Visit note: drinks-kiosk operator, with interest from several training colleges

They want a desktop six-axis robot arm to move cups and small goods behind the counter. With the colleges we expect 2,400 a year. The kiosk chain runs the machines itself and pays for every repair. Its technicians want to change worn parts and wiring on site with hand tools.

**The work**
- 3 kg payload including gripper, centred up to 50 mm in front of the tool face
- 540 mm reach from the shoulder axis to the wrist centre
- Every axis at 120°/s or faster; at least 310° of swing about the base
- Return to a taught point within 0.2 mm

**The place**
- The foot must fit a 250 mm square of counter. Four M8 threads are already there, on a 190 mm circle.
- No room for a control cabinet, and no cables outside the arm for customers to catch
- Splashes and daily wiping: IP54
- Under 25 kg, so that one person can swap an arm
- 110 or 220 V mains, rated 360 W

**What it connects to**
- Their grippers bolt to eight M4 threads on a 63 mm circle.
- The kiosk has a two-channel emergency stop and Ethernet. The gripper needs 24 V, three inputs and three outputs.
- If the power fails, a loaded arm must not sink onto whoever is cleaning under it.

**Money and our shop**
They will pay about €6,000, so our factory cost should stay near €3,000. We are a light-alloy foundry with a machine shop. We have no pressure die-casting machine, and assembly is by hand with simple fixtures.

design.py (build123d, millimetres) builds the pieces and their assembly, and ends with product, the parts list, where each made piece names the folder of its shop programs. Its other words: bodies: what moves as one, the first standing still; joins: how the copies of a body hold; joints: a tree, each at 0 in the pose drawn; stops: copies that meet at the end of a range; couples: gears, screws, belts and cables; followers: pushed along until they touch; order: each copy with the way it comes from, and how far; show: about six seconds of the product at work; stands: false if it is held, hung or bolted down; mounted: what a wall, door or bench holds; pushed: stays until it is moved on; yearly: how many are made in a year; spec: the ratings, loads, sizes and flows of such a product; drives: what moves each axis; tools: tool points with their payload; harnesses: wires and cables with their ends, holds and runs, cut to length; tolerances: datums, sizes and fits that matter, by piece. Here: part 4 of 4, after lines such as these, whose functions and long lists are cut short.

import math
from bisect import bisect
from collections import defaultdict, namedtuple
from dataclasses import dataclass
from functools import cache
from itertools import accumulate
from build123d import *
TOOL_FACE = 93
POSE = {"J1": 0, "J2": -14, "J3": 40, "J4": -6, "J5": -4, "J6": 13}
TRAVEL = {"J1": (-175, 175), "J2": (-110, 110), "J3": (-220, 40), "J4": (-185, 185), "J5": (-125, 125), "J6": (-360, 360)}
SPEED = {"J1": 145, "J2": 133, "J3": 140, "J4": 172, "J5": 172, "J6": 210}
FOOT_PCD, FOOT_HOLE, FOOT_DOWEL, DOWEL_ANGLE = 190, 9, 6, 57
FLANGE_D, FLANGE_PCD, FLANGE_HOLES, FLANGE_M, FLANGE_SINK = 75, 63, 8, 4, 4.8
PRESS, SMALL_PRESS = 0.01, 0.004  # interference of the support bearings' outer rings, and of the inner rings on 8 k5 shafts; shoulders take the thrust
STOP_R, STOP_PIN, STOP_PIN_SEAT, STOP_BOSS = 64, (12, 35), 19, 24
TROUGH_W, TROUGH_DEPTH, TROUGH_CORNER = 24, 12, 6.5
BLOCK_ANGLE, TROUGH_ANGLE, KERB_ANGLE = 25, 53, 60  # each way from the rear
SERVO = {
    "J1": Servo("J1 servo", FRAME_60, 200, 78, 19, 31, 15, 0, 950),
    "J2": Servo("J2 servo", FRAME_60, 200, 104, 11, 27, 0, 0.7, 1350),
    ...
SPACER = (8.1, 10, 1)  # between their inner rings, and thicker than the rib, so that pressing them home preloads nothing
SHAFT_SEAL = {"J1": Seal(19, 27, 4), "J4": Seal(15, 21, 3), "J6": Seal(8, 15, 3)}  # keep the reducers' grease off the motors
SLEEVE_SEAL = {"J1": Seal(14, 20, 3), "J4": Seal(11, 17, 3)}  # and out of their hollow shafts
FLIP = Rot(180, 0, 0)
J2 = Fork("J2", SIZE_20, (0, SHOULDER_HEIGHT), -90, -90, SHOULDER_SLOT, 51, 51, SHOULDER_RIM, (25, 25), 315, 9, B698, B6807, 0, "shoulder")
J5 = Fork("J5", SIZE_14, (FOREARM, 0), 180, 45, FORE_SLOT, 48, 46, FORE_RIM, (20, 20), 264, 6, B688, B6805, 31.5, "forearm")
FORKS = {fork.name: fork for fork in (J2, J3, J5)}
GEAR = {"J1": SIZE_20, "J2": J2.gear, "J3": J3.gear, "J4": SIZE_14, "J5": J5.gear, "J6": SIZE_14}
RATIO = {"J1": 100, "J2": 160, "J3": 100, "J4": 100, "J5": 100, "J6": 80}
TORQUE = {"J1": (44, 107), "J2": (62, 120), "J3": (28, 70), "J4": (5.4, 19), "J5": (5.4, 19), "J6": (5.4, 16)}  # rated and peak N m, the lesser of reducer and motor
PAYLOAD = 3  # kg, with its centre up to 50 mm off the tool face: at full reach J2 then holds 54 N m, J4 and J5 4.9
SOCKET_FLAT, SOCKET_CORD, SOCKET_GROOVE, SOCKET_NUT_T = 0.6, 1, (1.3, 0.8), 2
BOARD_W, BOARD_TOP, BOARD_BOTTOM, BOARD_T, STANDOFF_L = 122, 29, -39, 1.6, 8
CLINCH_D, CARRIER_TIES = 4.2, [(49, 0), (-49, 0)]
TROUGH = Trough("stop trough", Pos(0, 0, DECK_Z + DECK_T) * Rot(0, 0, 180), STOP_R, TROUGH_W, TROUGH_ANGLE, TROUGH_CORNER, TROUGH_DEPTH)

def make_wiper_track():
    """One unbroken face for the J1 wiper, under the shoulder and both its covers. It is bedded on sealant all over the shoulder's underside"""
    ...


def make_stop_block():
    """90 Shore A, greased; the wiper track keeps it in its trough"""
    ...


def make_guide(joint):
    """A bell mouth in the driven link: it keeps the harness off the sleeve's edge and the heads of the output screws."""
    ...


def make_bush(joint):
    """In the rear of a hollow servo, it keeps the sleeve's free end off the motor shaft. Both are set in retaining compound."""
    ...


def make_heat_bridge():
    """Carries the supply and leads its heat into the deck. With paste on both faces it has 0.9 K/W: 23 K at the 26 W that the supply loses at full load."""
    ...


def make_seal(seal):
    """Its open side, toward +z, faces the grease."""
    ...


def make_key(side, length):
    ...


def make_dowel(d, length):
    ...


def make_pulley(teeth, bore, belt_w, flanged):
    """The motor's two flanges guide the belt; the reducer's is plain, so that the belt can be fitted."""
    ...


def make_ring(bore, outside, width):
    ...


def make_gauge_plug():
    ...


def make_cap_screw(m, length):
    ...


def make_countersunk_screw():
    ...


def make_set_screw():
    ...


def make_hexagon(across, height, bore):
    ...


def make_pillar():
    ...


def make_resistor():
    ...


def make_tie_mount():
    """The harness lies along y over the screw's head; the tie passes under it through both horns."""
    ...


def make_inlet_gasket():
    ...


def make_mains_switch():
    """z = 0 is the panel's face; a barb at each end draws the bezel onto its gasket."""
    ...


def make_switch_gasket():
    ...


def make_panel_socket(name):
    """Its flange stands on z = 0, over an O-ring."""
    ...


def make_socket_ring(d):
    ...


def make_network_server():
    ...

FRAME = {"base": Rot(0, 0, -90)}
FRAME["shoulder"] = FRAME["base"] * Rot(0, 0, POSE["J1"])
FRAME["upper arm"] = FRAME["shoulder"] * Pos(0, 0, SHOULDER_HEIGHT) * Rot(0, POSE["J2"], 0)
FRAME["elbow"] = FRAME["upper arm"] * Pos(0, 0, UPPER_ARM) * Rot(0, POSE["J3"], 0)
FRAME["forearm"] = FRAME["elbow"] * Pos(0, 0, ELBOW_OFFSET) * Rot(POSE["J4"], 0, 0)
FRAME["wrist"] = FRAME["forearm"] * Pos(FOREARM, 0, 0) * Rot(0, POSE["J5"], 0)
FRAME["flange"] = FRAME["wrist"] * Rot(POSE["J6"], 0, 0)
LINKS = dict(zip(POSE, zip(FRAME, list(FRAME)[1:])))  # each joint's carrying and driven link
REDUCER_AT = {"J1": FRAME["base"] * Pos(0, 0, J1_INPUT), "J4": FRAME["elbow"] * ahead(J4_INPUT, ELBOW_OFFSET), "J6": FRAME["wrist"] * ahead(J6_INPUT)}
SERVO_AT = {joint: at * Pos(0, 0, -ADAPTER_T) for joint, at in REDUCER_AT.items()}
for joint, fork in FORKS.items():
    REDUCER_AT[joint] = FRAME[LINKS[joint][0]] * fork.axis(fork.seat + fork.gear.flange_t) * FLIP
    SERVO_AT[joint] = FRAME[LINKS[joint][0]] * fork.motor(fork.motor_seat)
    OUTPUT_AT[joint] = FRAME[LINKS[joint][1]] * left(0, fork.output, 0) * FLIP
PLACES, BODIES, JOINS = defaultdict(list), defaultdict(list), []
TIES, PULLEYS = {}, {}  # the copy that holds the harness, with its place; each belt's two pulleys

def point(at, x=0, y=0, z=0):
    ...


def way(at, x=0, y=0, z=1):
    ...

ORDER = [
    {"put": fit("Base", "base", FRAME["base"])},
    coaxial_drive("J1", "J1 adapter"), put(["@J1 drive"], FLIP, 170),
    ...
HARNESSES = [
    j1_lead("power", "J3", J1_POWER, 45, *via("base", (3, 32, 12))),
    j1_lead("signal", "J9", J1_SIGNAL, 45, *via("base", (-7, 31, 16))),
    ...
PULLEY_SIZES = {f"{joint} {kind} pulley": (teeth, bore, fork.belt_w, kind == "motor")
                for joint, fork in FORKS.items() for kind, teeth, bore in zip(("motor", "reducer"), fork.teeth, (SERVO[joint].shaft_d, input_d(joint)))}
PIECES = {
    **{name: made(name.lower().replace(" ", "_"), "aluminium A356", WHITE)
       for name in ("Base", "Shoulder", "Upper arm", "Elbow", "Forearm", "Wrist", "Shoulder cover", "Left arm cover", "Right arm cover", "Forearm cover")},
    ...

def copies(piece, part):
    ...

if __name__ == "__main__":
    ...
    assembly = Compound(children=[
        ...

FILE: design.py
        *copies("Inlet gasket", make_inlet_gasket()),  # Inlet gasket
        *copies("Mains switch", make_mains_switch()),  # Mains switch
        *copies("Bezel gasket", make_switch_gasket()),  # Bezel gasket
        *copies("Network server", make_network_server()),  # Network server
        *copies("Stop socket", make_panel_socket("Stop socket")),  # Stop socket
        *copies("IO socket", make_panel_socket("IO socket")),  # IO socket
        *copies("Network socket", make_panel_socket("Network socket")),  # Network socket
        *copies("Socket nut M8", make_hexagon(10, SOCKET_NUT_T, 8)),  # Socket nut M8
        *copies("Socket nut M9", make_hexagon(11, SOCKET_NUT_T, 9)),  # Socket nut M9
        *copies("Socket O ring 8", make_socket_ring(8)),  # Socket O ring 8
        *copies("Socket O ring 9", make_socket_ring(9)),  # Socket O ring 9
        *copies("Pillar", make_pillar()),  # Pillar
        *copies("Standoff", make_ring(3, CLINCH_D, STANDOFF_L)),  # Standoff
        *copies("Washer M3", make_ring(3.2, 7, 0.5)),  # Washer M3
        *copies("Washer M4", make_ring(4.3, 9, 0.8)),  # Washer M4
        *copies("Set screw", make_set_screw()),  # Set screw
        *copies("Countersunk screw", make_countersunk_screw()),  # Countersunk screw
        *copies("Earth lock washer", make_ring(4.3, 8, 0.8)),  # Earth lock washer
        *copies("Earth stud", make_cap_screw(4, 8)),  # Earth stud
        *copies("J2 motor pulley", make_pulley(*PULLEY_SIZES["J2 motor pulley"])),  # J2 motor pulley
        *copies("J2 reducer pulley", make_pulley(*PULLEY_SIZES["J2 reducer pulley"])),  # J2 reducer pulley
        *copies("J3 motor pulley", make_pulley(*PULLEY_SIZES["J3 motor pulley"])),  # J3 motor pulley
        *copies("J3 reducer pulley", make_pulley(*PULLEY_SIZES["J3 reducer pulley"])),  # J3 reducer pulley
        *copies("J5 motor pulley", make_pulley(*PULLEY_SIZES["J5 motor pulley"])),  # J5 motor pulley
        *copies("J5 reducer pulley", make_pulley(*PULLEY_SIZES["J5 reducer pulley"])),  # J5 reducer pulley
        *copies("J1 bush", make_bush("J1")),  # J1 bush
        *copies("J4 bush", make_bush("J4")),  # J4 bush
        *copies("Braking resistor", make_resistor()),  # Braking resistor
        *copies("Heat bridge", make_heat_bridge()),  # Heat bridge
        *copies("J1 guide", make_guide("J1")),  # J1 guide
        *copies("J4 guide", make_guide("J4")),  # J4 guide
        *copies("J1 shaft seal", make_seal(SHAFT_SEAL["J1"])),  # J1 shaft seal
        *copies("J4 shaft seal", make_seal(SHAFT_SEAL["J4"])),  # J4 shaft seal
        *copies("J6 shaft seal", make_seal(SHAFT_SEAL["J6"])),  # J6 shaft seal
        *copies("J1 sleeve seal", make_seal(SLEEVE_SEAL["J1"])),  # J1 sleeve seal
        *copies("J4 sleeve seal", make_seal(SLEEVE_SEAL["J4"])),  # J4 sleeve seal
        *copies("Key 2x6", make_key(2, 6)),  # Key 2x6
        *copies("Key 2x8", make_key(2, 8)),  # Key 2x8
        *copies("Key 4x8", make_key(4, 8)),  # Key 4x8
        *copies("Dowel 3x6", make_dowel(3, 6)),  # Dowel 3x6
        *copies("Dowel 4x8", make_dowel(4, 8)),  # Dowel 4x8
        *copies("Dowel 5x10", make_dowel(5, 10)),  # Dowel 5x10
        *copies("Stop pin", make_dowel(*STOP_PIN)),  # Stop pin
        *copies("Stop block", make_stop_block()),  # Stop block
        *copies("Wiper track", make_wiper_track()),  # Wiper track
        *copies("Bearing spacer", make_ring(*SPACER)),  # Bearing spacer
        *copies("Gauge plug", make_gauge_plug()),  # Gauge plug
        *copies("Tie mount", make_tie_mount()),  # Tie mount
        *copies("Screw M3x6", make_cap_screw(3, 6)),  # Screw M3x6
        *copies("Screw M3x8", make_cap_screw(3, 8)),  # Screw M3x8
        *copies("Screw M3x10", make_cap_screw(3, 10)),  # Screw M3x10
        *copies("Screw M3x12", make_cap_screw(3, 12)),  # Screw M3x12
        *copies("Screw M3x14", make_cap_screw(3, 14)),  # Screw M3x14
        *copies("Screw M3x20", make_cap_screw(3, 20)),  # Screw M3x20
        *copies("Screw M4x6", make_cap_screw(4, 6)),  # Screw M4x6
        *copies("Screw M4x8", make_cap_screw(4, 8)),  # Screw M4x8
        *copies("Screw M4x10", make_cap_screw(4, 10)),  # Screw M4x10
        *copies("Screw M4x12", make_cap_screw(4, 12)),  # Screw M4x12
        *copies("Screw M4x14", make_cap_screw(4, 14)),  # Screw M4x14
        *copies("Screw M4x16", make_cap_screw(4, 16)),  # Screw M4x16
        *copies("Screw M4x18", make_cap_screw(4, 18)),  # Screw M4x18
        *copies("Screw M4x25", make_cap_screw(4, 25)),  # Screw M4x25
        *copies("Screw M5x16", make_cap_screw(5, 16)),  # Screw M5x16
    ])


def hinge(name, on, moves, at, **more):
    return {"name": name, "type": "hinge", "on": on, "moves": moves, "at": point(at), "axis": way(at), **more}


def pose(seconds, *angles):
    return {"move": {joint: angle - POSE[joint] for joint, angle in zip(POSE, angles)}, "seconds": seconds}


JOINTS, COUPLES = [], []
for joint, (link, driven) in LINKS.items():
    axis = REDUCER_AT[joint] * Pos(0, 0, GEAR[joint].cup_z) * (FLIP if joint in FORKS else Pos())
    fast = f"{joint} input" if joint in FORKS else f"{joint} rotor"
    JOINTS += [hinge(joint, link, driven, axis, range=[end - POSE[joint] for end in TRAVEL[joint]]), hinge(f"{joint} rotor", link, f"{joint} rotor", SERVO_AT[joint])]
    COUPLES.append({"follows": fast, "drive": joint, "ratio": -RATIO[joint], "between": [f"{joint} wave generator-1", f"{joint} flexspline-1"], "unit": True})
    if joint in FORKS:
        JOINTS.append(hinge(fast, link, fast, REDUCER_AT[joint] * FLIP))
        COUPLES.append({"follows": f"{joint} rotor", "drive": fast, "between": PULLEYS[joint], "belt": f"{joint} belt-1"})
BLOCK_TRAVEL = [BLOCK_ANGLE - TROUGH_ANGLE, TROUGH_ANGLE - BLOCK_ANGLE]
JOINTS.append(hinge("stop block", "base", "stop block", FRAME["base"] * TROUGH.at * Pos(0, 0, TROUGH_DEPTH / 2), range=BLOCK_TRAVEL))

product = {
    "name": "Desktop six-axis robot arm",
    "yearly": 2400,
    "pieces": PIECES,
    "bodies": dict(BODIES),
    # Every screw and set screw but the earth studs has thread locker, and the faces of reducers, adapters and stubs are bedded on anaerobic sealant; neither is listed
    "joins": JOINS,
    # Ranges are the controller's, counted from the pose as drawn. It narrows them where links would meet: J3 reaches its far end only with the forearm square, and stops at -208 with it rolled
    "joints": JOINTS,
    "stops": [{"joint": "stop block", "at": end, "between": ["Stop block-1", "Base-1"]} for end in BLOCK_TRAVEL],
    "followers": [{"joint": "stop block", "between": ["Stop block-1", "Stop pin-1"], "pushed": True}],
    "couples": COUPLES,
    "drives": [{"joint": joint, "by": [f"{joint} servo-1", f"{joint} rotor-1"], "rated": TORQUE[joint][0], "peak": TORQUE[joint][1], "speed": SPEED[joint], "brake": bool(SERVO[joint].brake)}
               for joint in POSE],
    "tools": [{"on": "Tool flange-1", "at": point(FRAME["flange"], TOOL_FACE), "payload_kg": PAYLOAD}],
    "harnesses": HARNESSES,
    # The input shafts are drawn at the middle of k5.
    "tolerances": {shaft: {"features": [{"at": [0, 0, 0], "d": fork.input_bearing.bore + SMALL_PRESS, "size": "js5"}]} for shaft, fork in (("Input shaft", J2), ("Wrist input shaft", J5))},
    # A belt is hooked over the motor's pulley and slid onto the plain one; its step says "threaded"
    "order": ORDER,
    "show": [pose(1.2, -50, 20, 5, 0, 65, 0), pose(0.6, -50, 42, 18, 0, 30, 0), pose(0.6, -50, 15, -5, 0, 80, 0), pose(1.9, 125, 15, -5, 0, 80, 180),
             pose(0.6, 125, 42, 18, 0, 30, 180), pose(1.5, 40, 0, -35, 100, -60, -30), pose(1.2, *POSE.values())],
    "stands": False,
    "mounted": ["Base-1"],
    "spec": {"grams": 20000, "volts": 220, "watts": 360, "ip": 54, "mates": [["Base-1", f"PCD {FOOT_PCD}"], ["Tool flange-1", f"PCD {FLANGE_PCD}"]]},
}
